**Kick-off memo: glass lifting robot**

Setting a heavy pane still takes a gang of people. Hire firms and glazing contractors want a walk-behind vacuum glass lifting robot. One operator should drive it to a rack, pick up a pane and set it in a wall opening, outdoors, in rain and on rough ground. We will sell it from our catalogue, 150 a year.

What it must do:

- Carry 400 kg with the pane held close in, and 200 kg with the glass 600 mm ahead of the machine's front. A usual pane is 1,850 x 1,560 x 12 mm.
- Set a pane in a wall ahead of it, with the pane's centre 1.5 m up at 400 kg and 2.2 m up at 200 kg.
- Pick up panes of up to 200 kg that lie on trestles 600 mm high.
- Tilt the pane, turn it between landscape and portrait, and carry it edge-on through narrow places.
- Shift the pane at least 80 mm sideways with the wheels standing.
- Pass a doorway 900 mm wide and 2,000 mm high when empty; parts may be tucked in by hand.
- Fit a trailer bed 2.7 m long and weigh no more than 800 kg.
- Drive at 4 km/h laden and climb short ramps of 1 in 10. Steering by hand may take 250 N at most.
- Do half an hour of driving and twenty panes between overnight mains charges.

EN 13155 applies on building sites: if part of the vacuum system fails, the rest must hold twice the load, or a strap must back it up. No stop or loss of supply may drop the pane or the boom. Overloads must be caught.

This is a mid-priced machine. Hire firms pay for uptime and easy repair, but they compare prices.

We cut, fold, weld, machine and paint in house. Our suppliers cast, forge, extrude, mould, plate and build electronics, and stock the usual drives, bearings and fittings.

# The design

## What the pane asks of the machine

A 400 kg pane weighs 3.92 kN. Held close in, it sets the lift force, the tilt force and the grip. The 200 kg pane at full reach sets the balance. The doorway and the trailer bed limit how far the machine may spread to resist either.

## Balancing glass ahead of the wheels

Legs under the pane would carry it directly, but they would meet the wall before the glass does. The machine is therefore counterbalanced, with driven wheels in front and a steered pair 1,300 mm behind them.

The cup faces stand 421 mm ahead of the front axle with the boom drawn in, and 921 mm drawn out. I estimate 3.5 kN on the rear wheels when empty. The 400 kg pane takes off 3.92 x 0.427 / 1.3 = 1.3 kN. The 200 kg pane takes off 1.4 kN, and the boom's own shift a little more, so about 1.6 kN remains.

Eight plates 25 mm thick, about 27 kg each, hang beside the mast and tail. Their centre lies 1.16 m behind the front axle, so they supply 2.1 x 1.16 / 1.3 = 1.9 kN of the rear load. Without them the machine would tip at full reach.

Two folding legs guard against sideways tipping. Their rollers ride 41 mm above the floor and work only when the chassis leans.

## Reach inside 2.7 m

A fixed boom with the full reach would make the machine 2.91 m long. A telescope with 500 mm of stroke brings it to 2.41 m.

The inner boom is a 70 x 70 x 6 tube in a 90 x 90 x 5 one, both S355. At the mouth pads the 400 kg pane gives 3.92 x 0.675 = 2.65 kN m, or about 94 MPa in the inner tube. Acetal pads fill the 5 mm gap on each face, with steel shims to take up tube tolerance.

The telescope actuator gives 7 kN. At 60 degrees up, the pane asks 3.92 x sin 60 = 3.4 kN; the rest moves the inner boom and overcomes friction.

## Lifting and tilting without oil

Hydraulic cylinders are compact, but they need a pump and valves, and can leak onto glass and floors. Electric screw actuators with load brakes hold their position without current.

With the boom level, the pane's moment about the pivot is 3.92 x 1.63 = 6.4 kN m. The actuators' lever is 0.42 m, so one alone would need 15 kN for the pane only. Two of 12 kN give 10 kN m. With the boom's own weight I estimate 9.6 kN each at most.

Tilt must cover 115 degrees down to 45 up from the boom, too much for an actuator acting directly on a crank. An 18 kN actuator pushes a pair of rockers, and two curved links pass the motion to the head. The effective lever falls from 155 mm near straight to 68 mm at 115 down. There an off-centre 400 kg pane is estimated to ask 17 kN, the thinnest margin in the drives.

## Turning by hand, shifting by screw

Motors on the head would add weight at the end of the boom. Turning and swivelling are occasional, so both are done by hand and locked by 16 mm pins. Twelve holes lock the rotation every 30 degrees. The 45 mm rotor takes about 1 kN m: 112 MPa nominal, and an estimated 210 MPa in its R3 fillet, against a yield of 335.

The side shift could also sit at the head, but its weight would load boom and tilt. Instead the chassis slides 50 mm each way on two 30 mm bars carried by the front axle, pushed by a 4 kN actuator. The rear wheels stay put, so the chassis also yaws about 2 degrees.

## Holding glass when a circuit fails

Four 300 mm cups seal on 292 mm. At -75 kPa each pulls 5 kN. At friction 0.5, four hold an upright 400 kg pane with a factor of 4 x 5 x 0.5 / 3.92 = 2.55.

Two circuits each serve two diagonal cups, with their own pump, check valve and reservoir. At the alarm level of -70 kPa one circuit holds 4.7 kN in shear. That is twice about 235 kg; heavier panes need the strap. Even six cups would not hold twice 400 kg on one circuit, and they would crowd small panes. With 400 kg gripped 100 mm off centre, one circuit has no margin left.

## Driving and steering

Pneumatic tyres 400 mm across suit rough ground. A bought 1,200 W transaxle with differential and spring brake gives 140 N m rated and 338 N m peak. A 1 in 10 ramp asks 1,100 x 9.81 x 0.1 x 0.2 = 216 N m plus rolling drag, so it draws near the limit of the 100 A fuse and suits short climbs only.

The rear wheels stand 216 mm apart and roll round the steering axis. One wheel alone on a bump bends the 30 mm spindle by 3.5 x 0.108 = 0.38 kN m, about 143 MPa and an estimated 235 in the R3 fillet, so it is 42CrMo4.

## Making 150 a year

Castings would need patterns for a small run. Laser-cut plate, sawn tube and turned pins need only programs and weld jigs. Bearing seats are bored and the swivel's lock holes reamed after welding, because welds pull. Frame parts are powder coated; the head and yoke are zinc plated. Actuators, transaxle, cups, pumps, bushes and bearings are bought.

## Power, wires and hoses

Two 12 V, 100 Ah sealed batteries feed a 24 V system. Each vacuum circuit has its own fuse ahead of the main one, so a drive fault cannot stop the pumps. Either emergency stop drops a contactor that cuts the traction motor and every actuator, and leaves the vacuum alone.

A strain link at the lift foot and a load cell on the steering spindle feed the overload limits. Hoses cross the boom pivot in loops, then share an energy chain with the tilt cable.

## Build and service

The chassis is welded and coated first. Front axle, legs and steering follow, then lift actuators and the finished boom, head, yoke, batteries, front cover and wheels. Ballast goes on last but for the lids, one plate at a time. Each deck lid comes off with two screws and the battery lid with one knob.

## Check against the brief

- **Payload and reach:** met by calculation. The glass stands 707 mm ahead of the front cover at 200 kg. Stability is to be tested.
- **Height:** met. The pane's centre reaches 1.77 m drawn in and 2.5 m drawn out with the glass still ahead of the cover. The boom goes on to 2.7 m, but there the glass is behind the machine's front.
- **Trestles at 600 mm:** met with the boom drawn out: the cups reach the glass at 612 mm with the boom 8 of its 27 degrees down and the head 82 of its 115. Full-size panes that lie on the floor cannot be picked up.
- **Tilt, turn, edge-on:** ranges met, with 115 degrees down to 45 up, a full turn and a quarter swivel each way. The tilt force isn't shown: 17 of 18 kN is only an estimate, so it must be worked out with pin friction. Edge-on with its long side upright, the usual pane must clear the 445 mm cover, so it needs at least 2.3 m of headroom, more than a usual door. The swivel has no sensor; the operator must watch it. Nor does the board know the pane's size, so even a straight one can be driven into the machine, break and fall on someone. This stays open until the board gets a swivel switch and an entry for the pane's size. Meanwhile the manual must keep people clear of the glass, and near the machine allow only the first step of the pendant's buttons, which creeps.
- **Side shift:** met, 100 mm at the front axle and more at the pane, but at each end the pane stands about 2 degrees out of square with the wall, or 71 mm over its 1,850. How to square it with the wheels standing has to be worked out.
- **Doorway:** met, 820 mm wide and 1.83 m high with legs folded, main bar upright and cup holders moved in.
- **Length:** met, 2.41 m.
- **Mass:** estimated at 700 kg; to be weighed.
- **Speed:** met, 4.8 km/h. **Ramp:** torque met for short climbs; how long the fuse holds, and stability, to be tested.
- **Steering force:** to be tested empty, when the rear wheels carry most.
- **Charge:** half an hour at the motor's rated 50 A takes 25 of the 100 Ah; the panes and the pumps come on top, so to be tested.
- **EN 13155:** met by calculation to 235 kg without a strap if the pane is dry and gripped at its centre, missed above that, where a strap must back up the vacuum. Every machine must come with a crossed strap, rated for 400 kg each way, that ties the pane to the main bar in landscape and in portrait. Grip on wet glass is to be tested. Water can bring the friction down to 0.2. At -70 kPa, where each cup pulls 4.7 kN, the four would then hold 400 kg with a factor of only 4 x 4.7 x 0.2 / 3.92 = 0.96, and it could slip. Until that test is done glass must be wiped dry under the cups; a pane that stays wet may weigh 190 kg at most, half of what they then hold, and needs the strap too.
- **Stops and overload:** provided for; to be tested, with the control board's motor currents.
- **Loss of supply:** load brakes hold the boom, and check valves the vacuum until it leaks away. How long that takes, and how the pane comes down without current, must be worked out.
- **Rain and rough ground:** not shown. The enclosure is rated IP66 only before its cable holes are drilled, and motors, pumps and actuators have no stated protection; it must be specified, then tested along with driving on rough ground.
- **Price:** not costed.

I have not yet put the strap into the model below. A plain loop round pane and main bar will not do: friction aside, less than 4 mm of stretch lets an upright pane 1,560 mm high slide down 300 mm in it. Still to be worked out are how the strap catches the edges of large and small panes, where it is fixed to the bar clear of hoses and cups, and how it comes off as the pane enters the wall. Then it must pass a load test. The strap holds up release, since without it a failed circuit could drop a heavy pane.

design.py (build123d, millimetres) builds the pieces and their assembly, and ends with product, the parts list, where each made piece names the folder of its shop programs. Its other words: bodies: what moves as one, the first standing still; joins: how the copies of a body hold; joints: a tree, each at 0 in the pose drawn; stops: copies that meet at the end of a range; loops: pins that close a linkage; rolls: how it runs on the floor; springs: their two ends; order: each copy with the way it comes from, and how far; show: about six seconds of the product at work; along: threaded on before the wire is fixed; carries: the load of its use; yearly: how many are made in a year; spec: the ratings, loads, sizes and flows of such a product; drives: what moves each axis; tools: tool points with their payload; harnesses: wires and cables with their ends, holds and runs, cut to length. Part 1 of 6:

FILE: design.py
"""Walk-behind vacuum glazing robot for 400 kg: x to its right, y forward, z up, origin on the floor under the steering axis."""
import math

from build123d import *


# ---------------------------------------------------------------- pose and ranges
STEER, PITCH, EXTENSION, TILT = 4, 3.5, 450, 4
STEER_LIMIT, PITCH_RANGE, TILT_RANGE, SHIFT = 90, (-27, 60), (-115, 45), 50  # each driven range ends at its actuator's end switches

# ---------------------------------------------------------------- stock and fits
SHEET, THIN, WEB, PLATE, THICK, HEAVY = 2, 3, 6, 8, 10, 12
LEAD_IN, VENT, BUSH_PRESS = 0.5, 5, 0.05
ROOT_R = 3  # in the shoulders of the shafts that work in bending
PITCHES = {3: 0.5, 4: 0.7, 5: 0.8, 6: 1, 8: 1.25, 10: 1.5, 12: 1.75, 16: 2, 20: 2.5, 24: 2}
CLEAR = {3: 3.4, 4: 4.5, 5: 5.5, 6: 6.6, 8: 9, 10: 11, 16: 17}
G14, G14_PITCH, G18, G18_PITCH = 13.16, 1.337, 9.73, 0.907  # ISO 228 ports
PIN, PIN_HOLE, BIG_PIN, BIG_PIN_HOLE, BIG_PIN_BUSH = 16, 16.2, 20, 20.2, 23
EYE_W, FORK = 33, 17  # actuator eyes, and half the gap of the forks that take them
LUG_RISE, FORK_PIN_END = 36, FORK + PLATE - 50
LUG = [(-24, 0, 0), (24, 0, 0), (0, LUG_RISE, 18)]
INDEX_HOLE, INDEX_TRAVEL, PLUNGER_THREAD = 10.7, 8, 16
PLUNGER_BOSS = [(28, 18)]
SLEEVE_D, SLEEVE_L, SLEEVE_HOLE, BAR_D = 50, 85, 50.3, 30
SLEEVE, SLEEVE_BORE = [(SLEEVE_D, SLEEVE_L)], [(34, SLEEVE_L)]
END_WASHER_D, END_WASHER_T = 48, 5
GLAND_THREAD, CABLE_D, LEAD_D, HOSE_D = 16, 7, 4, 10
UNION_THREAD, UNION_HEAD, UNION_REACH, ADAPTOR_SEAT, ADAPTOR_L, PUSH_IN = 20, 12, 18, 8, 30, 16  # hose fittings in the mast and on the nose

# ---------------------------------------------------------------- wheels: 16 x 6.50-8 on 8 inch rims, 4 holes on a 100 circle
TYRE_D, TYRE_W, BEAD_D, RIM_W = 400, 160, 203, 132
AXLE_Z, WHEELBASE, FRONT_X, REAR_X = TYRE_D / 2, 1300, 330, 108
TYRE = [(BEAD_D / 2, RIM_W / 2), (120, RIM_W / 2), (132, TYRE_W / 2, 16), (190, TYRE_W / 2, 34), (TYRE_D / 2, 22, 180)]
TYRE_AIR = [(BEAD_D / 2, 56), (135, 68, 20), (183, 68, 32)]
TREAD_COUNT, TREAD_ROWS = 40, [(12, 200, 2), (36, 197, 10), (59, 191, 26)]  # across, radius, lean of each row of grooves
RIM = [(121, 70), (98, 70, 5), (98, 45, 8), (86, 30, 8)]
RIM_SEAT = [(119, RIM_W / 2), (BEAD_D / 2, RIM_W / 2), (BEAD_D / 2, 43, 8), (89, 28, 8)]
RIM_OFFSET, RIM_DISC, RIM_BORE, BOLT_CIRCLE, WHEEL_BOLTS = 10, 4, 66, 100, 4
HUB_FACE = 50  # from a hub's inner end to the face that the rim bears on
REAR_HUB = [(65.9, 36), (126, 14), (65.9, 24)]
REAR_HUB_BORE = [(51.98, 17), (45, 40), (51.98, 17)]  # two 6205 bearings
HUB_SPACER, HUB_SPACER_BORE = [(32, 40)], [(25.3, 40)]
FRONT_HUB, FRONT_HUB_BORE = [(60, 36), (126, 14), (65.9, 12)], [(30, 62)]
HUB_SHOULDER = 40  # on the half shaft: the end bolt clamps the hub against it
KEY_W, KEY_H, KEY_L, KEY_DEPTH, KEYWAY = 8, 7, 40, 4, 3.3  # DIN 6885

# ---------------------------------------------------------------- chassis
FLOOR_Z, SKIRT_H, DECK_X, DECK_REAR, DECK_FRONT = 126, 80, 216, 365, 1050
FLOOR_TOP = FLOOR_Z + PLATE
DECK_Z = FLOOR_TOP + SKIRT_H
MAST_W, MAST_D, LEAN, PIVOT = 80, 150, 20, (94, 1060)
SKIRT, SKIRT_R = [(MAST_W / 2, DECK_REAR), (100, DECK_REAR), (DECK_X, 497), (DECK_X, DECK_FRONT)], 12
LEG_X, LEG_Y, LEG_LOCK = 272, 885, 82
SPINE_END, SPINE_WALL = 1100, 5
FLOOR = [(48, 342, 6), (48, DECK_REAR), (*SKIRT[1], 20), (*SKIRT[2], 20), (DECK_X, LEG_Y - 60, 10), (LEG_X + 32, LEG_Y - 28, 24), (LEG_X + 32, LEG_Y + 28, 24), (DECK_X, LEG_Y + 60, 10), SKIRT[3], (165, 1085), (165, 1155, 10)]
LEG_BRACKET = [(DECK_X - LEG_X, -52, 0), (LEG_LOCK, 0, 20), (DECK_X - LEG_X, 52, 0)]
DRAINS = [(120, 470), (120, 860), (180, 910)]  # rain runs out of the mast and the deck
SPINE_HOLE_Y, SPINE_HOLE = 610, (130, 50)  # cable way
SPINE_CLIP, FLOOR_CLIP_SCREWS = (645, 186), [(x, 1140) for x in range(-27, 52, 26)]
BEAM_L, BEAM_W, BEAM_H, BEAM_WALL, BEAMS_Y = 300, 60, 40, 5, (785, 880, 1015)
BEAM_TOP = DECK_Z + BEAM_H
BEAM_TAPS, NUT_BAR = [(-35, 12), (0, 12), (35, 12)], (20, THICK)
LID_SCREWS = [(195, 530), (195, 725)]
LID_FRONT = 835
DECK_STRIP = [(BEAM_L / 2 + 4, LID_FRONT + 1), (DECK_X, LID_FRONT + 1), SKIRT[3], (BEAM_L / 2 + 4, DECK_FRONT)]
DECK_LID = [(MAST_W / 2 + 2, DECK_REAR), (*SKIRT[1], 20), (*SKIRT[2], 20), (DECK_X, LID_FRONT), (BEAM_L / 2 + 4, LID_FRONT), (BEAM_L / 2 + 4, 748, 3), (1, 748), (1, 680), (62, 680, 12), (62, 540, 12), (1, 540), (1, 488), (MAST_W / 2 + 2, 488, 3)]
TAB, TAB_HOLE = (26, 30), 13
TAIL_END, TAIL_Z, TAIL_H, TAIL_WALL = -268, 570, 150, 5
TAIL_TOP = TAIL_Z + TAIL_H / 2
TAIL_EYE_Z, TAIL_EYE_HOLE = 106, 42
TAIL_EYE = [(-35, -69, 8), (35, -69, 8), (23, 62, 20), (0, TAIL_EYE_Z, 37), (-23, 62, 20)]
MAST_LAP = 40  # the back plate wraps over the top and ends so far down the front
MAST_ELBOWS, MAST_LAMP, MAST_GLANDS = [(18, -112), (-18, -112)], (12, -165), [(-16, -372), (16, -372)]
MAST_WAY, MAST_WAY_D, MAST_HOSE = (8, -372), 40, (425, 178)  # cable and hose ways
HATCH, HATCH_AT, HATCH_COVER, HATCH_SCREWS = (56, 70), (0, -125), (66, 106), [(0, -44), (0, 44)]  # each hose is led out through its union's hole from here, and plugged in outside
WEIGHT_T, WEIGHTS_A_SIDE, WEIGHT_X, WEIGHT_BARS = 25, 4, 83, [(-120, 560), (280, 494)]
WEIGHT = [(-258, 493, 14), (150, 478, 120), (245, 395, 120), (310, 228, 14), (460, 231, 14), (330, 628, 20), (239, 660, 30), (-258, 640, 14)]
WEIGHT_GRIP = (86, 604, 160, 32)
WEIGHT_HOLE, WEIGHT_SLOT = 31, 38  # the front bar stands in a slot, which takes 4 of error in the welded pitch
SPIGOT_D, SPIGOT_L = 12, 4
WEIGHT_BAR = [(SPIGOT_D - 0.2, SPIGOT_L), (45, WEIGHT_X - MAST_W / 2), (30, WEIGHTS_A_SIDE * WEIGHT_T - 2.5)]

# ---------------------------------------------------------------- side shift and front cover
GUIDES = [(1180, 330), (1400, 330)]
CARRIER_X, BRIDGE_X = 205, 138
GUIDE_SEAT = 25
GUIDE_BAR = [(GUIDE_SEAT - 0.03, HEAVY - 0.5), (BAR_D, 2 * CARRIER_X), (GUIDE_SEAT - 0.03, HEAVY - 0.5)]
RIB_FRONT, OVERTRAVEL = LEG_Y + PLATE / 2, 2
SLEEVE_X = CARRIER_X - SHIFT - OVERTRAVEL - 2
RIB = [(MAST_W / 2, FLOOR_TOP, 8), (DECK_X - PLATE, FLOOR_TOP, 8), (DECK_X - PLATE, DECK_Z), (MAST_W / 2, DECK_Z)]
BRIDGE = [(RIB_FRONT, FLOOR_TOP), (1150, FLOOR_TOP), (1205, 292, 15), (1438, 292, 30), (1438, 368, 30), (1321, 368), (1321, 351, 8), (1289, 351, 8), (1289, 368), (1130, 368, 30), (1056, 250, 20), (1056, DECK_Z), (RIB_FRONT, DECK_Z)]
SHIFT_AXIS, SHIFT_EAR = (1305, 399), (64, 62)
CARRIER = [(1238, 138, 15), (1362, 138, 15), (1440, 300, 30), (1440, 368, 30), (1345, 430, 20), (1240, 436, 60), (1138, 392, 25), (1138, 300, 30)]
AXLE_TUBE_D, AXLE_BOLTS = 56, [(u, v) for u in (-40, 40) for v in (-40, 40)]
HOOD_CENTRE, HOOD_R, HOOD_ARC, HOOD_SCREWS = (1275, 205), 240, (5, 152), [(1190, 403), (1372, 398)]
HOOD_X = CARRIER_X + HEAVY
GUARD_R, GUARD_ARC, GUARD_W, GUARD_CORNER = 265, (62, 152), 170, 40
MOTOR_AXIS, MOTOR_D = (125, -10), 114  # from the front axle

# ---------------------------------------------------------------- stabilisers
LEG_BLOCK, LEG_Z = (60, 50, 70), FLOOR_TOP + 2
BRACKET_TOP = FLOOR_Z + 90
LEG_TUBE, LEG_WALL, LEG_L, LEG_SLOPE, LEG_ROOT_Z = 50, 4, 320, 12.5, 165
ROLLER_X = LEG_BLOCK[0] / 2 + LEG_L * math.cos(math.radians(LEG_SLOPE))
ROLLER_Z = LEG_ROOT_Z - LEG_L * math.sin(math.radians(LEG_SLOPE))
LEG_QUADRANT = [(LEG_BLOCK[0] / 2, -18), (LEG_LOCK + 18, -18, 14), (LEG_LOCK + 18, 22, 14), (22, LEG_LOCK + 18, 14), (DECK_X - LEG_X, LEG_LOCK + 18, 4), (DECK_X - LEG_X, LEG_LOCK - 6, 4), (-18, 50, 10), (-18, LEG_BLOCK[1] / 2), (LEG_BLOCK[0] / 2, LEG_BLOCK[1] / 2)]
ROLLER_AXLE, ROLLER, ROLLER_BORE, ROLLER_EDGE = [(72, 8), (25, 66.5)], [(110, 38)], [(25.3, 28), (33, 10)], 4

# ---------------------------------------------------------------- steering
AXLE_BLOCK, AXLE_RISE = (60, 60, 100), 30
SPINDLE_SOCKET, CROSS_PIN, CROSS_PIN_RISE = (39, 45), 10, 75  # the spindle is pressed to the socket's floor and pinned
REAR_AXLE = [(20, 31), (25, 69), (35, 140), (25, 69), (20, 31)]
AXLE_BLOCK_Z = AXLE_Z - AXLE_RISE
SPINDLE_Z = AXLE_BLOCK_Z + AXLE_BLOCK[2] - SPINDLE_SOCKET[1]
# One twin wheel on a bump bends the spindle by 141 MPa at its bearing, and by 235 in the fillet; it bears about 275 without end.
SPINDLE = [(SPINDLE_SOCKET[0] + 0.06, 47), (40, 214), (30, 182, ROOT_R), (24.98, 70), (20, 34)]
SPINDLE_COLLAR, SPINDLE_COLLAR_BORE = [(39, 5)], [(30.1, 5)]  # bridges the fillet under the lower bearing
HEAD_TUBE_Z, HEAD_TUBE, HEAD_TUBE_BORE = 478, [(64, 182)], [(55.04, 46), (48, 119), (54.98, 17)]  # two 32006 bearings; the lower cup slides, and bears on the load cell
LOAD_CELL, LOAD_CELL_BORE, LOAD_CELL_LEAD = [(55, 16)], [(44, 2), (33, 14)], 19.5  # weighs what stands on the rear wheels
LOAD_CELL_TOP, LEAD_WAY_Z, LEAD_WAY_D = HEAD_TUBE_Z + HEAD_TUBE_BORE[0][1], 540, 16
STEER_CAP, STEER_CAP_BORE = [(38, 2), (62, 10)], [(30.2, 12)]
TILLER_Z, TILLER_BLOCK, TILLER_BORE, KEY_Z = 680, (50, 70, 62), 25, 709
STOP_POST, STOP_POST_Y = (20, 20, 34), 54
STOP_PLATE = [(-66, -STOP_POST[0] / 2), (-60, -55, 30), (60, -55, 30), (66, -STOP_POST[0] / 2), (38, -STOP_POST[0] / 2), (38, 38, 36), (-38, 38, 36), (-38, -STOP_POST[0] / 2)]
GRIP = (-385, 1000)  # where the tiller head meets the tiller
TILLER = [(35, TILLER_Z, 5), (35, 742, 5), (-150, 752, 70), (-240, 985, 150), (GRIP[0], GRIP[1] + 34), (GRIP[0], GRIP[1] - 34), (-305, 945, 90), (-205, TILLER_Z, 130)]
GRIP_SCREWS, TILLER_STAYS, STAY_D = [(16, 8), (42, -12)], [(-262, 905), (-120, 722)], 16
SENSOR_Z, SENSOR_LEG, SENSOR_W, SENSOR_T, SENSOR_SCREWS = 778, 80, 60, 5, [(-16, 64), (16, 64)]
SENSOR_THREAD, SENSOR_MAGNET = 20, (15, 3)

# ---------------------------------------------------------------- battery box and enclosure
BOX_W, BOX_D, BOX_H, BOX_Y = 668, 215, 270, 835
BOX_MID = BOX_Y + BOX_D / 2
BOX_TUB = [(-BOX_W / 2, BOX_H), (-BOX_W / 2, 0), (BOX_W / 2, 0), (BOX_W / 2, BOX_H)]
BOX_WALL = [(-BOX_W / 2, BOX_H), (-BOX_W / 2, 0, 2 * SHEET), (BOX_W / 2, 0, 2 * SHEET), (BOX_W / 2, BOX_H)]
BOX_ROD, BOX_BOLTS = (0, BEAMS_Y[1] + BEAM_TAPS[1][1]), [(x, BEAMS_Y[2] + y) for x, y in BEAM_TAPS[::2]]
LID_OVER, LID_LIP = 4.5, 18
BOX_KNOB_Y = BOX_D / 2 - SHEET - TAB_HOLE
BATTERY, BATTERY_X, BATTERY_PLAY = (306, 169, 211), 174, 3  # group 27 cases, with play all round for their tolerance
BATTERY_Y = BOX_Y + SHEET + BATTERY_PLAY + BATTERY[1] / 2
BOX_GLANDS, ISOLATOR_AT, FUSE_AT, CHARGER_AT = [(0, 240), (30, 240), (-30, 240)], (-250, 232), (-130, 232), (200, 205)
FUSE_SCREWS, CHARGER_SCREWS, INLET_AT, INLET = 36, 92, (0, 25), (28, 20)
ISOLATOR_SCREWS = 24
BOX_VENT, BOX_VENTS = (6, 30), [(x, z) for x in range(-60, 61, 20) for z in (40, 235)]  # hydrogen and heat get out
BOX_UNITS = [(ISOLATOR_AT, ISOLATOR_SCREWS), (FUSE_AT, FUSE_SCREWS), (CHARGER_AT, CHARGER_SCREWS)]
BATTERY_CLAMP, BATTERY_STOP = (130, 36), (560, 32)
CASE_X, CASE_D, CASE_H, CASE_TOP, CASE_DEEP, CASE_LID, CASE_WALL = -45, 180, 380, -310, 105, 25, 3
CASE_MID = (MAST_D / 2 + CASE_D / 2, CASE_TOP - CASE_H / 2)
CASE_SCREWS = [(x, z) for x in (-14, 22) for z in (-430, -650)]
CASE_CORNERS = [(u * (CASE_D / 2 - 9), v * (CASE_H / 2 - 9)) for u in (-1, 1) for v in (-1, 0, 1)]
PANEL, PANEL_Z, PANEL_T, PANEL_SCREWS = (148, 330), 7, 4, [(u, v) for u in (-62, 62) for v in (-157, 157)]
BOARD, BOARD_AT, BOARD_T, STANDOFF = (146, 188), (0, 58), 1.6, 10
BOARD_SCREWS = [(u, v) for u in (-68, 68) for v in (-89, 0, 89)]
CELL_AT, CELL_SCREWS = (-35.8, -1), [(-13.5, 11.2), (13.5, 11.2), (0, -11.2)]  # the holder of the alarm's 9 V cell (IEC 6LR61)
CONTROLLER_AT, CONTROLLER, CONTACTOR_AT = (-26, -92), (92, 104, 30), (49, -92)
CONTROLLER_SCREWS, CONTACTOR_SCREWS = [(-38, 46), (38, -46)], [(0, -38), (0, 38)]
UNIT_SCREWS = [(x + u, y + v) for (x, y), spots in ((CONTROLLER_AT, CONTROLLER_SCREWS), (CONTACTOR_AT, CONTACTOR_SCREWS)) for u, v in spots]
LOW_GLANDS = [(-30, 28)] + [(u, h) for h in (58, 88) for u in range(-60, 61, 30)] + [(-60, 28)]
TOP_GLANDS, STOP_AT = [(-56, 29), (-24, 29), (60, 91), (4, 29)], (-45, 76)
HOLSTER, HOLSTER_L, HOLSTER_AT, HOLSTER_LEAN = [(-35, 42), (-35, 0), (35, 0), (35, 42)], 180, (150, 885), 24
HOLSTER_PAD, MAGNET, PENDANT_CASE, PENDANT_STOP = (34, 56), (40, 5), (54, 180, 22), 66
HOLSTER_LIP, HOLSTER_LIP_W, LEAD_SLOT = [(0, 0), (0, -10), (34, -10)], 54, 12  # the pendant stands on it, with its lead in the slot

# ---------------------------------------------------------------- vacuum plant under the deck
TANK_AT, TANK_SCREWS, PUMP_AT, PUMP_SCREWS = (88, 640), [(0, -108), (41, 60)], (173, 620), [(0, -62), (0, 75)]

# ---------------------------------------------------------------- boom (u along it from the pivot, v above it)
OUTER, OUTER_WALL, INNER, INNER_WALL, BOOM_V = 90, 5, 70, 6, 125
BOOM_TAIL, MOUTH, MOUTH_MITRE, INNER_L = -85, 1020, 25, 1200
BOOM_TOP, BOOM_LOW = BOOM_V + OUTER / 2, BOOM_V - OUTER / 2
CHEEK_TOP = 162
CHEEK = [(BOOM_TAIL, CHEEK_TOP, 8), (BOOM_TAIL, -45, 60), (-5, -92, 70), (285, 105, 30), (272, CHEEK_TOP, 15)]
CHEEK_CLIPS = [(44, 10, 70), (62, -16, 30), (215, 120, 10), (6, 44, 110), (-72, 132, -80)]  # place, and the way the cable runs
PIVOT_PIN = [(29.96, OUTER + 2 * PLATE + 1), (42, 6), (14, 45)]
KEEPER_T, KEEPER_SCREWS, KEEPER_STAY = 5, [(0, -7.5), (0, 7.5)], (-42, 0)  # keeps the pin from turning in the cheeks
PAD, PAD_U, TAIL_PAD = (48, 70, 3.5), 958, 42  # the outer boom is of tube with its inside seam scarfed flush
SHIM_T = 1.25  # shims of up to 2.5 are picked to leave 0.25 over each pad, which covers the tolerance of both tubes
PEGS, PEG_HOLES = [(0, -20), (0, 20)], (16, 20)  # stepped acetal pegs hold the pads and wear down with them
PEG = [(d - 0.1, 4.7) for d in PEG_HOLES]
PAD_COVER, COVER_SCREWS = (74, 76), [(x, u) for x in (-29, 29) for u in (-28, 28)]  # shuts in the pegs and stiffens the wall under the loaded pads
COLLAR = [(-62, -37, 6), (78, -37, 3), (44, 37, 3), (-85, 37, 6)]
COLLAR_T, COLLAR_SCREWS, LIFT_EAR_H = 4, [(24, 28), (50, -28)], 48
LIFT_X, LIFT_FOOT, LIFT_PIN, SADDLE_GAP = 88, (BEAMS_Y[0], BEAM_TOP + LUG_RISE), (400, 130), 50
EAR_X = LIFT_X + FORK
SADDLE = [(OUTER / 2, BOOM_TOP, 7), (OUTER / 2, 104), (LIFT_X - 19, 117, 6), (LIFT_X - 19, 156, 12), (EAR_X, 156, 12), (EAR_X, 114), (EAR_X + 16, 114, 6), (EAR_X + 16, 196, 40)]
BOOM_EYE_V, BOOM_EYE_R, BOOM_EYE_HOLE = 228, 32, 34
LIFT_BOSS, LIFT_BOSS_BORE = [(40, LIFT_X - FORK - OUTER / 2)], [(12, 20.5), (16.05, 5.5)]
CHANNEL, TRAY_U, DUCT_U, DUCT_X = (56, 25, 3), (-20, 325), (60, 275), 8
CHAIN_X, CHAIN, CHAIN_R, CHAIN_FIXED, CHAIN_LINK = -OUTER / 2 - CHANNEL[0] / 2, (48, 26), 63, 290, 30
CHAIN_V, CHAIN_BEND, CHAIN_LANES, CHAIN_END = CHEEK_TOP + CHANNEL[2] + CHAIN[1] / 2, 35 + EXTENSION / 2, (12, 0, -12), 14
CHAIN_INSIDE, CHAIN_ROLLS, CHAIN_SCREWS, SHELF_L = (40, 20), 7 * CHAIN_LINK, [(-15, 26), (15, 26)], 40
CHANNEL_SECTION = [(s * (CHANNEL[0] / 2 - inset), v) for s, inset, v in ((-1, 0, 0), (1, 0, 0), (1, 0, CHANNEL[1]), (1, CHANNEL[2], CHANNEL[1]), (1, CHANNEL[2], CHANNEL[2]), (-1, CHANNEL[2], CHANNEL[2]), (-1, CHANNEL[2], CHANNEL[1]), (-1, 0, CHANNEL[1]))]
BOOM_CLIPS = [(33, 295), (-9, 295)]  # hold the hoses where they leave the duct
VALVE_U, VALVE, VALVE_PORTS, VALVE_GRIP, VALVE_SCREWS = -45, (72, 56, 28), 18, 20.5, [(0, -18), (0, 18)]
TELESCOPE_FOOT, FOOT_PIN_HOLE = (165, BOOM_LOW - LUG_RISE), 16.5  # its pin passes both cheeks; with the boom right down the motor stays 34 from the enclosure

# ---------------------------------------------------------------- nose (from the tilt pin)
REACH, TUBE_V, WALL_U = 1350, 45, -202
ARM_END, ARM_TOP, ARM_LOW = -822, 240, 178
ARM = [(ARM_END, ARM_TOP), (ARM_END, ARM_LOW), (-432, 174, 40), (-295, 125, 20), (-222, -35, 6), (WALL_U, -35), (WALL_U, 142), (-411, 236, 60)]
ARM_CLIPS = [(-610, 226), (-610, 194), (-400, 214), (-410, 182)]
ARM_STAY, CHAIN_MOVING, SHELF_LAP = (-257, 118), ARM_END - PLATE - SHELF_L, 30
NOSE_X, NOSE_LOW, NOSE_TOP = 72, -35, 142
NOSE_WALL = [(NOSE_X + PLATE, NOSE_LOW, 3), (NOSE_X + PLATE, NOSE_TOP, 3), (30, NOSE_TOP, 3), (30, 84, 6)]
WALL_CLIPS, LEAD_CLIP_AT = [(-21, 55), (-49, 80)], (18, 32)
NOSE_CHEEK = [(WALL_U + HEAVY, NOSE_TOP - 4), (WALL_U + HEAVY, NOSE_LOW), (30, NOSE_LOW, 12), (30, 32, 12), (-18, 32, 4), (-22, 62, 14)]
TRUNNION_GRIP, TRUNNION_SCREW = 17, 22
TRUNNION_BLOCK = [(29, 0, 1), (29, TRUNNION_GRIP, 2), (15, TRUNNION_GRIP, 2), (11, 25, 5)]  # block and cap are screwed together, then bored in line
ROCKER_PIVOT, ROCKER_ROD, ROCKER_LINK, CRANK_PIN, LINK_L, TILT_FOOT = (-105, 7), (-32, 259), (27, 181), (33, 91), 153, (-790, 208)
ROCKER = [(0, 0, 25), (80, 83, -80), (*ROCKER_LINK, 20), (*ROCKER_ROD, 18), (26, 96, 62)]
LINK = [(0, 0, 17), (LINK_L / 2, 50, 90), (LINK_L, 0, 17), (LINK_L / 2, 70, -75)]
LINK_X, LINK_BUSH, LINK_HOLE, LINK_HOLE_AT = 6.5, 18, 6, (26, -15)
LINK_SPACER, LINK_SPACER_BORE = [(25, HEAVY)], [(16.5, HEAVY)]
ROCKER_TUBE, ROCKER_TUBE_BORE = [(35, 2 * NOSE_X - 4.5)], [(BIG_PIN_BUSH, 22), (20.5, 2 * NOSE_X - 48.5), (BIG_PIN_BUSH, 22)]
ROCKER_PIN_END = NOSE_X + PLATE + 0.25  # the nut is drawn against the pin's shoulder, not against the cheeks
ROCKER_PIN = [(12, 17), (19.96, 2 * ROCKER_PIN_END), (30, 6)]
FOOT_SPACER, FOOT_SPACER_BORE = [(25, INNER / 2 - FORK)], [(16.5, INNER / 2 - FORK)]
ARM_SPACER, ARM_SPACER_BORE = [(18, INNER)], [(10.5, INNER)]
COUPLING_PLATE, COUPLINGS = (48, 40), [(-12, 0), (11, 0)]

# ---------------------------------------------------------------- head and yoke (u from the tilt pin toward the pane)
BARREL_U, BARREL, BARREL_BORE, BARREL_SIDE, BARREL_TOP = -26, [(84, 62)], [(50, 62)], 36, 40
BARREL_FRONT = BARREL_U + BARREL[0][1]
CRANK = [(-22, BARREL_TOP, 0), (34, BARREL_TOP, 0), (*CRANK_PIN, 17)]
TRUNNION_BOSS, TRUNNION_BOSS_BORE = [(40, NOSE_X - 0.5 - BARREL_SIDE)], [(8, 15.5), (BIG_PIN, 20)]
TRUNNION, TRUNNION_BORE = [(19.96, 42.2), (38, 4)], [(8.5, 46.2)]
INDEX_R, INDEX_COUNT, DISC_D, DISC_U = 60, 12, 146, 45
# A swivelled rated pane puts 13.3 kN on the rotation lock: 66 MPa of shear and 215 of bending in its 16 pin, whose body is threaded up to its mouth.
LOCK_THREAD, LOCK_TRAVEL, LOCK_LUG, LOCK_BOSS_T = 24, 12, 18, 20
LOCK_HOLE, LOCK_LEAD_IN = 16.8, 2  # 0.43 all round the pin, of which its thread takes 0.2, the drilling 0.1 and the rotor's play 0.06
FLANGE_D, FLANGE_HOLE = 140, 9
# A thumb frees the lock from the front, outside the nose at every tilt: the button pushes a bar on the plunger's stem, which arches over the rocker's way.
RELEASE_AT, RELEASE_T, RELEASE_PLAY, LOCK_HEAD, M8_NUT = (57, -65), 5, 0.5, 14, 6.8
RELEASE_BAR = [(0, -INDEX_R, 9), (22, -68, -13), (*RELEASE_AT, 9), (20, -57, 15)]
RELEASE_U, RELEASE_BUTTON = BARREL_FRONT - LOCK_BOSS_T - LOCK_HEAD - M8_NUT, [(10, 61.5), (22, 3)]
LEVEL_R, LEVEL_ANGLE, LEVEL_SWITCH, LEVEL_MAGNET = 50, 45, [(8, 22)], (6, 3)  # the switch sees a magnet in the disc only while the main bar is level
MAGNET_POCKET = LEVEL_MAGNET[0] + 0.1
LOCK_BOSS = [(0, 0, LOCK_LUG), (LOCK_LUG, INDEX_R - BARREL_SIDE, 0), (-LOCK_LUG, INDEX_R - BARREL_SIDE, 0)]
# The rated pane bends the rotor by 1 kN m: 112 MPa, and 210 in the fillet, against a yield of 335.
ROTOR, ROTOR_CAP_D, ROTOR_CIRCLE, ROTOR_SCREWS = [(44.95, 67.2, ROOT_R), (58, 6.5), (45, HEAVY - 2)], 60, 22, 3
SWIVEL_U, SWIVEL_LOCK, SWIVEL_STEP, KNUCKLE_X, YOKE_PLATE_X = 97, 40, 45, 18, 32
LOCK_PIN_D, LOCK_PIN_GRIP = PIN - 0.06, 90  # the swivel's holes are reamed 16 H7 from its pivot after welding
KNUCKLE = [(DISC_U + HEAVY - SWIVEL_U, -40, 0), (0, 0, 55), (DISC_U + HEAVY - SWIVEL_U, 40, 0)]
YOKE_U, MAIN_BAR, MAIN_WALL, MAIN_L = 182, 50, 5, 1130
YOKE_PLATE = [(0, 0, 28), (YOKE_U - SWIVEL_U - 20, -26, 10), (YOKE_U - SWIVEL_U + 26, -26, 10), (YOKE_U - SWIVEL_U + 26, 26, 10), (YOKE_U - SWIVEL_U - 20, 26, 10)]
ARM_X, CROSS_ARM, CROSS_L, ARM_SLEEVE, ARM_SLEEVE_L = 497, 35, 335, 57, 80
CUP_Z, HOLDER, HOLDER_L = 295, 42, 64
BAR_HOLES = [s * (ARM_X - 100 * k) for s in (1, -1) for k in range(4)]  # at each setting a knob's stud passes the near wall and bears on the far one
ARM_HOLES = [CUP_Z - ARM_SLEEVE / 2 - 65 * k for k in range(3)]
END_STOP = 20  # a screw so far from each tube's end keeps sleeves and holders on
STEM_GUIDE, STEM_GUIDE_BORE, CUP_TRAVEL = [(34, 50), (25, 20)], [(20, 70)], 10
STEM, STEM_BORE, STEM_PORT, STEM_FLATS = [(28, 18), (19.92, 80), (16, 19)], 6, 9, 24
CUP_X, GUIDE_U = ARM_X + HOLDER / 2 + STEM_GUIDE[0][0] / 2, YOKE_U - STEM_GUIDE[0][1] / 2
SPRING_D, SPRING_WIRE, SPRING_L, SPRING_FREE, SPRING_COILS = 32, 2.8, 30, 36, 3
CUP_U, CUP_D, CUP_H = GUIDE_U + STEM[1][1], 300, 40
CUP_LAND, CUP_RELIEF = 4, 4  # the sealing lip's width, and the counterbore that takes the run-out of the stem's thread
TEES = [(72, YOKE_U + 11), (-72, YOKE_U - 11)]
PANE, PANE_RISE = (1850, 1560, 12), 45

# actuators: pin to pin drawn in, stroke, width, depth, top of the gearbox, top of the motor
LIFT_DRIVE, TELESCOPE_DRIVE = (755, 575, 66, 138, 95, 235), (845, 500, 66, 114, 95, 180)
TILT_DRIVE, SHIFT_DRIVE = (539, 345, 66, 122, 95, 200), (221, 2 * SHIFT, 52, 104, 52, 140)
ROD_D, DRIVE_BACK, DRIVE_SEAM, DRIVE_CRADLE, TUBE_RECESS = 25, 24, 40, 12, 1

# ---------------------------------------------------------------- other bought units
TILLER_SHELL = [(0, 62, -34, 34, 8), (55, 84, -30, 46, 16), (150, 96, -28, 56, 20), (225, 88, -29, 51, 16), (262, 74, -28, 47, 10)]  # back, width, bottom, top, corner
TILLER_LOOP, GRIP_D, SHELL_SEAM, WING_X = [(60, -228, 10), (135, -212, -2), (160, -140, -12), (112, -62, -2), (28, -42, 6)], 32, 29, 48
SPEED_SWITCH, SPEED_SEAT, BELLY_RIBS = (12, 28, 3), Pos(41, -115, 38) * Rot(0, 65, 0), (8, 18, 28)
BATTERY_POST, CONTACTOR_H, CONTROLLER_STUDS = (120, 45), 44, [(-33, -22), (-11, -22), (11, -22), (33, 16)]
PORT_Z, SWITCH_Y, GAUGE_X = 39, 80, 22
BEND_R, BEND_ANGLE, FERRULE_L, ELBOW_Z, TEE_Z, TEE_ARM = 26, 60, 34, 16.5, 24, 24
BEND_END = Pos(BEND_R, 0, 12) * Rot(0, BEND_ANGLE, 0) * Pos(-BEND_R, 0, FERRULE_L)

RIGHT, LEFT, FORE, AFT, UP, DOWN = (1, 0, 0), (-1, 0, 0), (0, 1, 0), (0, -1, 0), (0, 0, 1), (0, 0, -1)
SIDES, HANDS = (1, -1), (("right", 1), ("left", -1))
ON_BASE = (Align.CENTER, Align.CENTER, Align.MIN)


# ================================================================ sketches and features
def polar(radius, angle, centre=(0, 0)):
    return centre[0] + radius * math.cos(math.radians(angle)), centre[1] + radius * math.sin(math.radians(angle))


def swung(point, angle, centre=(0, 0)):
    return polar(math.hypot(*point), heading((0, 0), point) + angle, centre)


def heading(start, end):
    return math.degrees(math.atan2(end[1] - start[1], end[0] - start[0]))


def ring_of(diameter, count, first=0):
    return [polar(diameter / 2, first + 360 * k / count) for k in range(count)]


def length(steps):
    return sum(step[1] for step in steps)


def both_sides(half, axis=0):
    """A half outline, followed by its mirror image."""
    return half + [tuple(-v if k == axis else v for k, v in enumerate(p)) for p in reversed(half)]


def closed(corners, plane):
    """A face from corners that are single points or three-point arcs."""
    with BuildSketch(plane) as sketch:
        with BuildLine():
            for corner, following in zip(corners, corners[1:] + corners[:1]):
                if len(corner) == 3:
                    ThreePointArc(*corner)
                if math.dist(corner[-1], following[0]) > 1e-6:
                    Line(corner[-1], following[0])
        make_face()
    return sketch.sketch


def outline(points, plane=Plane.XY):
    """A polygon; a third number rounds that corner."""
    corners = []
    for before, point, after in zip(points[-1:] + points[:-1], points, points[1:] + points[:1]):
        radius, way = point[2] if len(point) > 2 else 0, heading(before, point)
        turn = (heading(point, after) - way + 180) % 360 - 180
        hand = math.copysign(90, turn)
        centre = polar(radius, way + hand, polar(-radius * math.tan(math.radians(abs(turn) / 2)), way, point))
        corners.append([polar(radius, way - hand + turn * k / 2, centre) for k in range(3)] if radius else [point[:2]])
    return closed(corners, plane)


def belt(circles, plane=Plane.XY):
    """The outline that runs anticlockwise round circles (x, y, r); a negative radius is a hollow."""
    ways = [heading(a, b) - math.degrees(math.asin((b[2] - a[2]) / math.dist(a[:2], b[:2]))) for a, b in zip(circles, circles[1:] + circles[:1])]
    corners = []
    for circle, arrives, leaves in zip(circles, ways[-1:] + ways[:-1], ways):
        turn = (leaves - arrives) % 360 - 360 * (circle[2] < 0)
        corners.append([polar(circle[2], arrives - 90 + turn * k / 2, circle) for k in range(3)] if circle[2] else [circle[:2]])
    return closed(corners, plane)


def band(path, thickness, radius, plane=Plane.XY):
    """The section of a bent sheet whose outside follows the path, turning left at each bend."""
    ways = [heading(a, b) for a, b in zip(path, path[1:])]
    outside, inside = [], []
    for point, arrives, leaves in zip(path, ways[:1] + ways, ways + ways[-1:]):
        turn = (leaves - arrives) % 360
        outside.append((*point, radius + thickness if turn else 0))
        inside.append((*polar(thickness / math.cos(math.radians(turn / 2)), arrives + 90 + turn / 2, point), radius if turn else 0))
    return outline(outside + inside[::-1], plane)


def arch(outer, inner, arc, centre=(0, 0)):
    angles = [arc[0], sum(arc) / 2, arc[1]]
    return closed([[polar(outer, a, centre) for a in angles], [polar(inner, a, centre) for a in reversed(angles)]], Plane.XY)


def box_section(width, height, wall, plane=Plane.XY):
    with BuildSketch(plane) as sketch:
        RectangleRounded(width, height, 1.5 * wall)
        RectangleRounded(width - 2 * wall, height - 2 * wall, 0.5 * wall, mode=Mode.SUBTRACT)
    return sketch.sketch


def pad(width, height, radius=0, centre=(0, 0), plane=Plane.XY):
    return outline([(centre[0] + u * width / 2, centre[1] + v * height / 2, radius) for u, v in ((-1, -1), (1, -1), (1, 1), (-1, 1))], plane)


def contour(steps, inside=False, edge=LEAD_IN):
    """Points (r, z) of a stepped shaft or bore, from (diameter, length) pairs, with a lead-in on each proud edge; a third number rounds the step into its shoulder."""
    points, z, out = [], 0, -1 if inside else 1
    for k, (d, run, *root) in enumerate(steps):
        proud = [not 0 <= n < len(steps) or out * (d - steps[n][0]) > 2 * edge for n in (k - 1, k + 1)]
        points += [(d / 2 - out * edge, z), (d / 2, z + edge)] if proud[0] else [(d / 2, z, *root)]
        z += run
        points += [(d / 2, z - edge), (d / 2 - out * edge, z)] if proud[1] else [(d / 2, z, *root)]
    return points


def half_section(steps, bore=None, edge=LEAD_IN, start=0):
    inner = contour(bore, inside=True, edge=min(edge, LEAD_IN))[::-1] if bore else [(0, length(steps)), (0, 0)]
    return outline([(r, z + start, *root) for r, z, *root in contour(steps, edge=edge) + inner], Plane.XZ)


def at(x=0, y=0, z=0, way=UP, x_dir=None):
    """A place whose z axis points along way."""
    return Location(Plane((x, y, z), x_dir=x_dir or (FORE if way[0] else RIGHT), z_dir=way))


def outward(side, x, y=0, z=0):
    return at(side * x, y, z, (side, 0, 0))


def beside(side, x, thickness, y=0, z=0):
    """The place of an upright plate that starts x from the middle."""
    return at(x if side > 0 else -x - thickness, y, z, RIGHT)


def holes(diameter, *spots):
    with Locations(*spots):
        Hole(diameter / 2)


def sink(diameter, depth, *places):
    """Flat-bottomed holes that go in against each place's z axis."""
    with Locations(*places):
        Cylinder(diameter / 2, depth, align=(Align.CENTER, Align.CENTER, Align.MAX), mode=Mode.SUBTRACT)


def tapped(size, depth, *places, pitch=None):
    """Blind threads, with the core hole three pitches deeper and its drill point."""
    pitch = pitch or PITCHES[size]
    core, deep = round(size - pitch, 1) / 2, depth + 3 * pitch
    for place in places:
        points = [(0, 0), (size / 2, 0), (size / 2, -depth), (core, -depth), (core, -deep), (0, -deep - core / math.tan(math.radians(59)))]
        revolve(outline(points, Plane(place * Rot(90, 0, 0))), place.z_axis, mode=Mode.SUBTRACT)


def boss(diameter, height, *places):
    with Locations(*(places or [(0, 0)])):
        Cylinder(diameter / 2, height, align=ON_BASE)


def block(size, *places, mode=Mode.ADD):
    with Locations(*(places or [(0, 0)])):
        Box(*size, align=ON_BASE, mode=mode)


def hexagon(flats, z=0):
    return outline(ring_of(flats / math.cos(math.pi / 6), 6), Plane.XY.offset(z))


# ================================================================ frames of the links
STEERED = Rot(0, 0, STEER)
MAST = Pos(0, *PIVOT) * Rot(LEAN, 0, 0)
BOOM = Pos(0, *PIVOT) * Rot(PITCH, 0, 0)
NOSE = BOOM * Pos(0, REACH + EXTENSION, BOOM_V - TUBE_V)
HEAD = NOSE * Rot(TILT, 0, 0)
CASE = MAST * at(CASE_X, *CASE_MID, RIGHT)
BOX_FRONT = at(0, BOX_Y + BOX_D - SHEET, BEAM_TOP, AFT)
CASE_GLANDS = [at(u, -CASE_H / 2, h, AFT) for u, h in LOW_GLANDS] + [at(u, CASE_H / 2, h, FORE) for u, h in TOP_GLANDS]
TAPER_SEATS = [at(z=LOAD_CELL_TOP - length(LOAD_CELL), way=DOWN), at(z=HEAD_TUBE_Z + length(HEAD_TUBE_BORE[:2]))]
TILLER_HEAD = STEERED * Pos(0, *GRIP)
POCKET = Pos(MAST_W / 2 + 15, *HOLSTER_AT) * Rot(-HOLSTER_LEAN, 0, 0)
LEGS = [Pos(LEG_X, LEG_Y, 0), Pos(-LEG_X, LEG_Y, 0) * Rot(0, 0, 180)]
REAR_WHEELS = [STEERED * outward(s, REAR_X, 0, AXLE_Z) for s in SIDES]
FRONT_WHEELS = [outward(s, FRONT_X, WHEELBASE, AXLE_Z) for s in SIDES]
HUB_Z = RIM_OFFSET - HUB_FACE
SHAFT_END = FRONT_X + HUB_Z + length(FRONT_HUB) - 1
CORNERS = [(s, t) for s in SIDES for t in SIDES]
CUPS = [HEAD * at(s * CUP_X, 0, t * CUP_Z, FORE, (-s, 0, -t)) for s, t in CORNERS]
FACE_TURNS = (0, 180, 90, -90)  # top, underside, right, left
BOOM_FACES = [Pos(0, 0, BOOM_V) * Rot(0, turn, 0) for turn in FACE_TURNS]
COVER_TAPS = [Rot(0, turn, 0) * Pos(x, PAD_U + u, OUTER / 2) for turn in (0, 180) for x, u in COVER_SCREWS]
COLLAR_TAPS = [outward(s, OUTER / 2, PAD_U + u, v) for s in SIDES for u, v in COLLAR_SCREWS]
MOUTH_PEGS, TAIL_PEGS = ([Rot(0, turn, 0) * Pos(x, middle + u, size / 2) for turn in FACE_TURNS for x, u in PEGS] for middle, size in ((PAD_U, OUTER), (TAIL_PAD, INNER)))
OUTER_TUBE, INNER_TUBE = BOOM * Pos(0, 0, BOOM_V), NOSE * Pos(0, WALL_U - INNER_L, TUBE_V)
TAIL_PAD_U = REACH + EXTENSION + WALL_U - INNER_L + TAIL_PAD
TELESCOPE_EYE = (TELESCOPE_FOOT[0] + TELESCOPE_DRIVE[0] - REACH, TELESCOPE_FOOT[1] - BOOM_V + TUBE_V)
LIFT_EYE = swung(LIFT_PIN, PITCH, PIVOT)
WHEELS = FRONT_WHEELS + REAR_WHEELS
MOTOR = at(-45, WHEELBASE + MOTOR_AXIS[0], AXLE_Z + MOTOR_AXIS[1], RIGHT)
TANKS, PUMPS = ([Pos(s * x, y, FLOOR_TOP) for s in SIDES] for x, y in (TANK_AT, PUMP_AT))
BATTERIES = [Pos(s * BATTERY_X, BATTERY_Y, BEAM_TOP + SHEET) for s in SIDES]
BATTERY_GLANDS = [BOX_FRONT * Pos(x, z, BOX_D - SHEET) for x, z in BOX_GLANDS]
BACK_GLANDS = [MAST * at(x, -MAST_D / 2, along, AFT) for x, along in MAST_GLANDS]
MAST_UNIONS = [MAST * at(x, -MAST_D / 2, along, AFT, UP) for x, along in MAST_ELBOWS]
MAST_BENDS = [union * Pos(0, 0, UNION_HEAD) for union in MAST_UNIONS]
HATCH_SEAT = MAST * at(0, MAST_D / 2, HATCH_AT[1], FORE)
LAMP = MAST * at(MAST_LAMP[0], -MAST_D / 2, MAST_LAMP[1], AFT)
STOP = CASE * at(STOP_AT[0], CASE_H / 2, STOP_AT[1], FORE)
ON_PANEL = CASE * Pos(0, 0, PANEL_Z + PANEL_T)
CONTROLLER_SOCKETS = [at(-4, 13 - CONTROLLER[1] / 2, 17, AFT), at(-20, 14, CONTROLLER[2])]
CARD = ON_PANEL * Pos(*BOARD_AT, STANDOFF)
OVERLOAD = Pos(0, BEAMS_Y[0] + BEAM_TAPS[0][1], BEAM_TOP)
PENDANT = POCKET * at(HOLSTER[2][0], -THIN - MAGNET[1], HOLSTER_LIP[1][1] + THIN + PENDANT_CASE[1] / 2, AFT)
VALVE_SEAT = BOOM * Pos(0, VALVE_U, BOOM_TOP)
VALVE_BENDS = [VALVE_SEAT * at(s * VALVE_PORTS, -VALVE[1] / 2, VALVE[2] / 2, AFT, DOWN) for s in SIDES]
CHAIN_ENDS = [BOOM * Pos(CHAIN_X, u, CHAIN_V - CHAIN[1] / 2 + rise) for u, rise in ((CHAIN_FIXED, 0), (REACH + EXTENSION + CHAIN_MOVING, 2 * CHAIN_R))]
HOSE_CLIPS = [NOSE * at(-INNER / 2 - THICK, u, v, LEFT, UP) for u, v in ARM_CLIPS] + [NOSE * at(x, WALL_U + HEAVY, v, FORE) for x, v in WALL_CLIPS]
HOSE_CLIPS += [BOOM * at(x, u, BOOM_TOP, UP, (x, 0, 0)) for x, u in BOOM_CLIPS]
CABLE_CLIPS = [BOOM * at(-OUTER / 2 - PLATE, u, v, LEFT, (0, *polar(1, way + 90))) for u, v, way in CHEEK_CLIPS]
SPINE_CLIPS = [at(s * MAST_W / 2, *SPINE_CLIP, (s, 0, 0), DOWN) for s in SIDES]
FLOOR_CLIPS = [Pos(x, y, FLOOR_TOP) for x, y in FLOOR_CLIP_SCREWS]
BULKHEAD = NOSE * Pos(COUPLING_PLATE[0] / 2 - NOSE_X, WALL_U + HEAVY + COUPLING_PLATE[1] / 2, NOSE_LOW)
NOSE_COUPLINGS = [BULKHEAD * at(x, u, 0, DOWN) for x, u in COUPLINGS]
YOKE_TEES = [HEAD * at(x, u, -MAIN_BAR / 2, DOWN) for x, u in TEES]
CROSSES = [HEAD * Pos(s * ARM_X, YOKE_U, 0) for s in SIDES]
HOLDERS = [HEAD * at(s * ARM_X, YOKE_U, t * CUP_Z, UP, (s, 0, 0)) for s, t in CORNERS]
ROTOR_U, STEM_U, TRUNNION_X = DISC_U - length(ROTOR[:2]), GUIDE_U - STEM[0][1], BARREL_SIDE + TRUNNION_BOSS_BORE[0][1]
CUP_ELBOWS = [cup * at(z=STEM_U, way=DOWN) for cup in CUPS]
ROTATION_LOCK = HEAD * at(0, BARREL_FRONT - LOCK_BOSS_T, -INDEX_R, AFT)
RELEASE = HEAD * at(0, RELEASE_U, 0, AFT)
LEVEL = HEAD * at(0, BARREL_FRONT + PLATE, 0, AFT) * Pos(*polar(LEVEL_R, -LEVEL_ANGLE))
LEAD_CLIPS = [NOSE * at(LEAD_CLIP_AT[0], WALL_U + HEAVY, LEAD_CLIP_AT[1], FORE, DOWN), NOSE * at(INNER / 2, *ARM_CLIPS[3], LEFT, (0, -1, -2))]
LEAD_Y = THIN + MAGNET[1] + PENDANT_CASE[2] / 2


def rocker_angle(tilt):
    crank, arm = swung(CRANK_PIN, tilt), math.hypot(*ROCKER_LINK)
    span = math.dist(ROCKER_PIVOT, crank)
    return heading(ROCKER_PIVOT, crank) + math.degrees(math.acos((arm**2 + span**2 - LINK_L**2) / (2 * arm * span))) - heading((0, 0), ROCKER_LINK)

def strut(foot, eye, x=0):
    """The place of an actuator between two pins, its motor to the left of the way from foot to eye."""
    return Pos(x, *foot) * Rot(heading(foot, eye) - 90, 0, 0) * Rot(0, 0, 180)


def on_mast(y, z):
    return swung((y - PIVOT[0], z - PIVOT[1]), -LEAN)


def down_mast(ahead, z):
    """How far along the mast a line that lies ahead of its middle reaches the height z."""
    return (z - PIVOT[1] - ahead * math.sin(math.radians(LEAN))) / math.cos(math.radians(LEAN))


def mast_y(ahead, z):
    return swung((ahead, down_mast(ahead, z)), LEAN, PIVOT)[0]


ROCKED = NOSE * Pos(0, *ROCKER_PIVOT) * Rot(rocker_angle(TILT), 0, 0)
TILT_EYE, LINK_TOP = (swung(p, rocker_angle(TILT), ROCKER_PIVOT) for p in (ROCKER_ROD, ROCKER_LINK))
LINKED = NOSE * Pos(0, *swung(CRANK_PIN, TILT)) * Rot(heading(swung(CRANK_PIN, TILT), LINK_TOP), 0, 0)
LIFTS = [strut(LIFT_FOOT, LIFT_EYE, s * LIFT_X) for s in SIDES]
TILTER = NOSE * strut(TILT_FOOT, TILT_EYE)
EXTENDER = BOOM * at(0, *TELESCOPE_FOOT, FORE)
SHIFTER = at(LUG_RISE - CARRIER_X, *SHIFT_AXIS, RIGHT, UP)
LIFT_OUT, TILT_OUT = math.dist(LIFT_FOOT, LIFT_EYE) - LIFT_DRIVE[0], math.dist(TILT_FOOT, TILT_EYE) - TILT_DRIVE[0]
MAST_BACK_L, MAST_FRONT_L = -down_mast(-MAST_D / 2, FLOOR_TOP), -down_mast(MAST_D / 2 - WEB, FLOOR_TOP)
SENSOR_ROOT, LEAD_WAY = down_mast(-MAST_D / 2, SENSOR_Z), down_mast(-MAST_D / 2, TAIL_Z)
SENSOR_BRACKET = [(-32, SENSOR_Z), (mast_y(-MAST_D / 2, SENSOR_Z), SENSOR_Z), swung((-MAST_D / 2, SENSOR_ROOT + SENSOR_LEG), LEAN, PIVOT)]
SPINE_Z = FLOOR_TOP + SKIRT_H / 2
SPINE_START, TAIL_START = mast_y(MAST_D / 2, SPINE_Z), mast_y(-MAST_D / 2, TAIL_Z)


def tube_along_y(width, height, wall, start, end, mitres=(0, 0)):
    """A box section along y; a positive mitre leans the top of that end back."""
    extrude(box_section(width, height, wall, Plane.XZ.offset(height - start)), start - end - 2 * height)
    for y, mitre, keep in zip((start, end), mitres, (Keep.TOP, Keep.BOTTOM)):
        split(bisect_by=Plane((0, y, 0), z_dir=(0, *polar(1, mitre))), keep=keep)


# ================================================================ chassis
def make_floor_plate():
    with BuildPart() as part:
        extrude(outline(both_sides(FLOOR)), PLATE)
        holes(6, *[(s * (TANK_AT[0] + u), TANK_AT[1] + v) for s in SIDES for u, v in TANK_SCREWS])
        holes(6, *[(s * (PUMP_AT[0] + u), PUMP_AT[1] + v) for s in SIDES for u, v in PUMP_SCREWS])
        holes(BIG_PIN_HOLE, *[(s * LEG_X, LEG_Y) for s in SIDES])
        holes(5, *FLOOR_CLIP_SCREWS)
        holes(12, (0, mast_y(0, FLOOR_TOP)), *[(s * x, y) for s in SIDES for x, y in DRAINS])
    return part.part


def make_skirt():
    with BuildPart() as part:
        extrude(band(SKIRT, PLATE, SKIRT_R), SKIRT_H)
    return part.part


def make_spine():
    with BuildPart() as part:
        tube_along_y(MAST_W, SKIRT_H, SPINE_WALL, SPINE_START, SPINE_END, (LEAN, 0))
        with BuildSketch(Plane((0, SPINE_HOLE_Y, 0))):
            SlotOverall(*SPINE_HOLE, rotation=90)
        extrude(amount=SKIRT_H, mode=Mode.SUBTRACT)
        holes(5, at(0, SPINE_CLIP[0], SPINE_CLIP[1] - SPINE_Z, RIGHT))
    return part.part


def make_mast_side():
    half = MAST_D / 2
    with BuildPart() as part:
        extrude(belt([(-half, down_mast(-half, FLOOR_TOP), 0), (half, down_mast(half, FLOOR_TOP), 0), (0, 0, half)]), WEB)
        holes(SLEEVE_HOLE, (0, 0))
        holes(SPIGOT_D, on_mast(*WEIGHT_BARS[1]))
        holes(MAST_WAY_D, on_mast(*MAST_HOSE))
    return part.part


def make_mast_back():
    half, across = MAST_D / 2, MAST_W / 2 - WEB
    with BuildPart() as part:
        extrude(arch(half, half - WEB, (0, 180)), across, both=True)
        extrude(pad(WEB, MAST_BACK_L, centre=(WEB / 2 - half, -MAST_BACK_L / 2)), across, both=True)
        extrude(pad(WEB, MAST_LAP, centre=(half - WEB / 2, -MAST_LAP / 2)), across, both=True)
        for size, spots in ((UNION_THREAD, MAST_ELBOWS), (22, [MAST_LAMP]), (GLAND_THREAD, MAST_GLANDS), (6, [(x, SENSOR_ROOT + up) for x, up in SENSOR_SCREWS])):
            sink(size, WEB, *[at(-half, along, x, LEFT) for x, along in spots])
        sink(LEAD_WAY_D, WEB, at(-half, LEAD_WAY, 0, LEFT))
    return part.part


def make_mast_front():
    with BuildPart() as part:
        extrude(pad(MAST_W - 2 * WEB, MAST_FRONT_L - MAST_LAP, centre=(0, -(MAST_FRONT_L + MAST_LAP) / 2)), WEB)
        holes(MAST_WAY_D, MAST_WAY)
        holes(6, *CASE_SCREWS)
        extrude(pad(*HATCH, 10, HATCH_AT), WEB, mode=Mode.SUBTRACT)
        holes(5, *[(x, HATCH_AT[1] + along) for x, along in HATCH_SCREWS])
    return part.part


def make_mast_hatch():
    with BuildPart() as part:
        extrude(pad(*HATCH_COVER, 8), SHEET)
        holes(CLEAR[5], *HATCH_SCREWS)
    return part.part


def make_sleeve():
    with BuildPart() as part:
        revolve(half_section(SLEEVE, SLEEVE_BORE))
    return part.part


def make_tail_beam():
    with BuildPart() as part:
        tube_along_y(MAST_W, TAIL_H, TAIL_WALL, TAIL_END, TAIL_START, (0, LEAN))
        holes(HEAD_TUBE[0][0] + 0.3, (0, 0))
        holes(SPIGOT_D, at(0, WEIGHT_BARS[0][0], WEIGHT_BARS[0][1] - TAIL_Z, RIGHT))
    return part.part


def make_tail_eye():
    with BuildPart() as part:
        extrude(belt(TAIL_EYE), THICK)
        holes(TAIL_EYE_HOLE, (0, TAIL_EYE_Z))
    return part.part


def make_head_tube():
    with BuildPart() as part:
        revolve(half_section(HEAD_TUBE, HEAD_TUBE_BORE))
        sink(LEAD_WAY_D, HEAD_TUBE[0][0] / 2, at(0, HEAD_TUBE[0][0] / 2, LEAD_WAY_Z - HEAD_TUBE_Z, FORE))
    return part.part


def make_stop_post():
    with BuildPart() as part:
        block(STOP_POST)
    return part.part


def make_cross_beam():
    with BuildPart() as part:
        extrude(box_section(BEAM_W, BEAM_H, BEAM_WALL, Plane.YZ), BEAM_L / 2, both=True)
        sink(CLEAR[8], BEAM_WALL, *[(x, y, BEAM_H / 2) for x, y in BEAM_TAPS])
    return part.part


def make_nut_bar():
    with BuildPart() as part:
        block((BEAM_L, *NUT_BAR))
        holes(8, *[(x, 0) for x, _ in BEAM_TAPS])
    return part.part


def make_lug():
    with BuildPart() as part:
        extrude(belt(LUG), PLATE)
        holes(PIN_HOLE, (0, LUG_RISE))
    return part.part
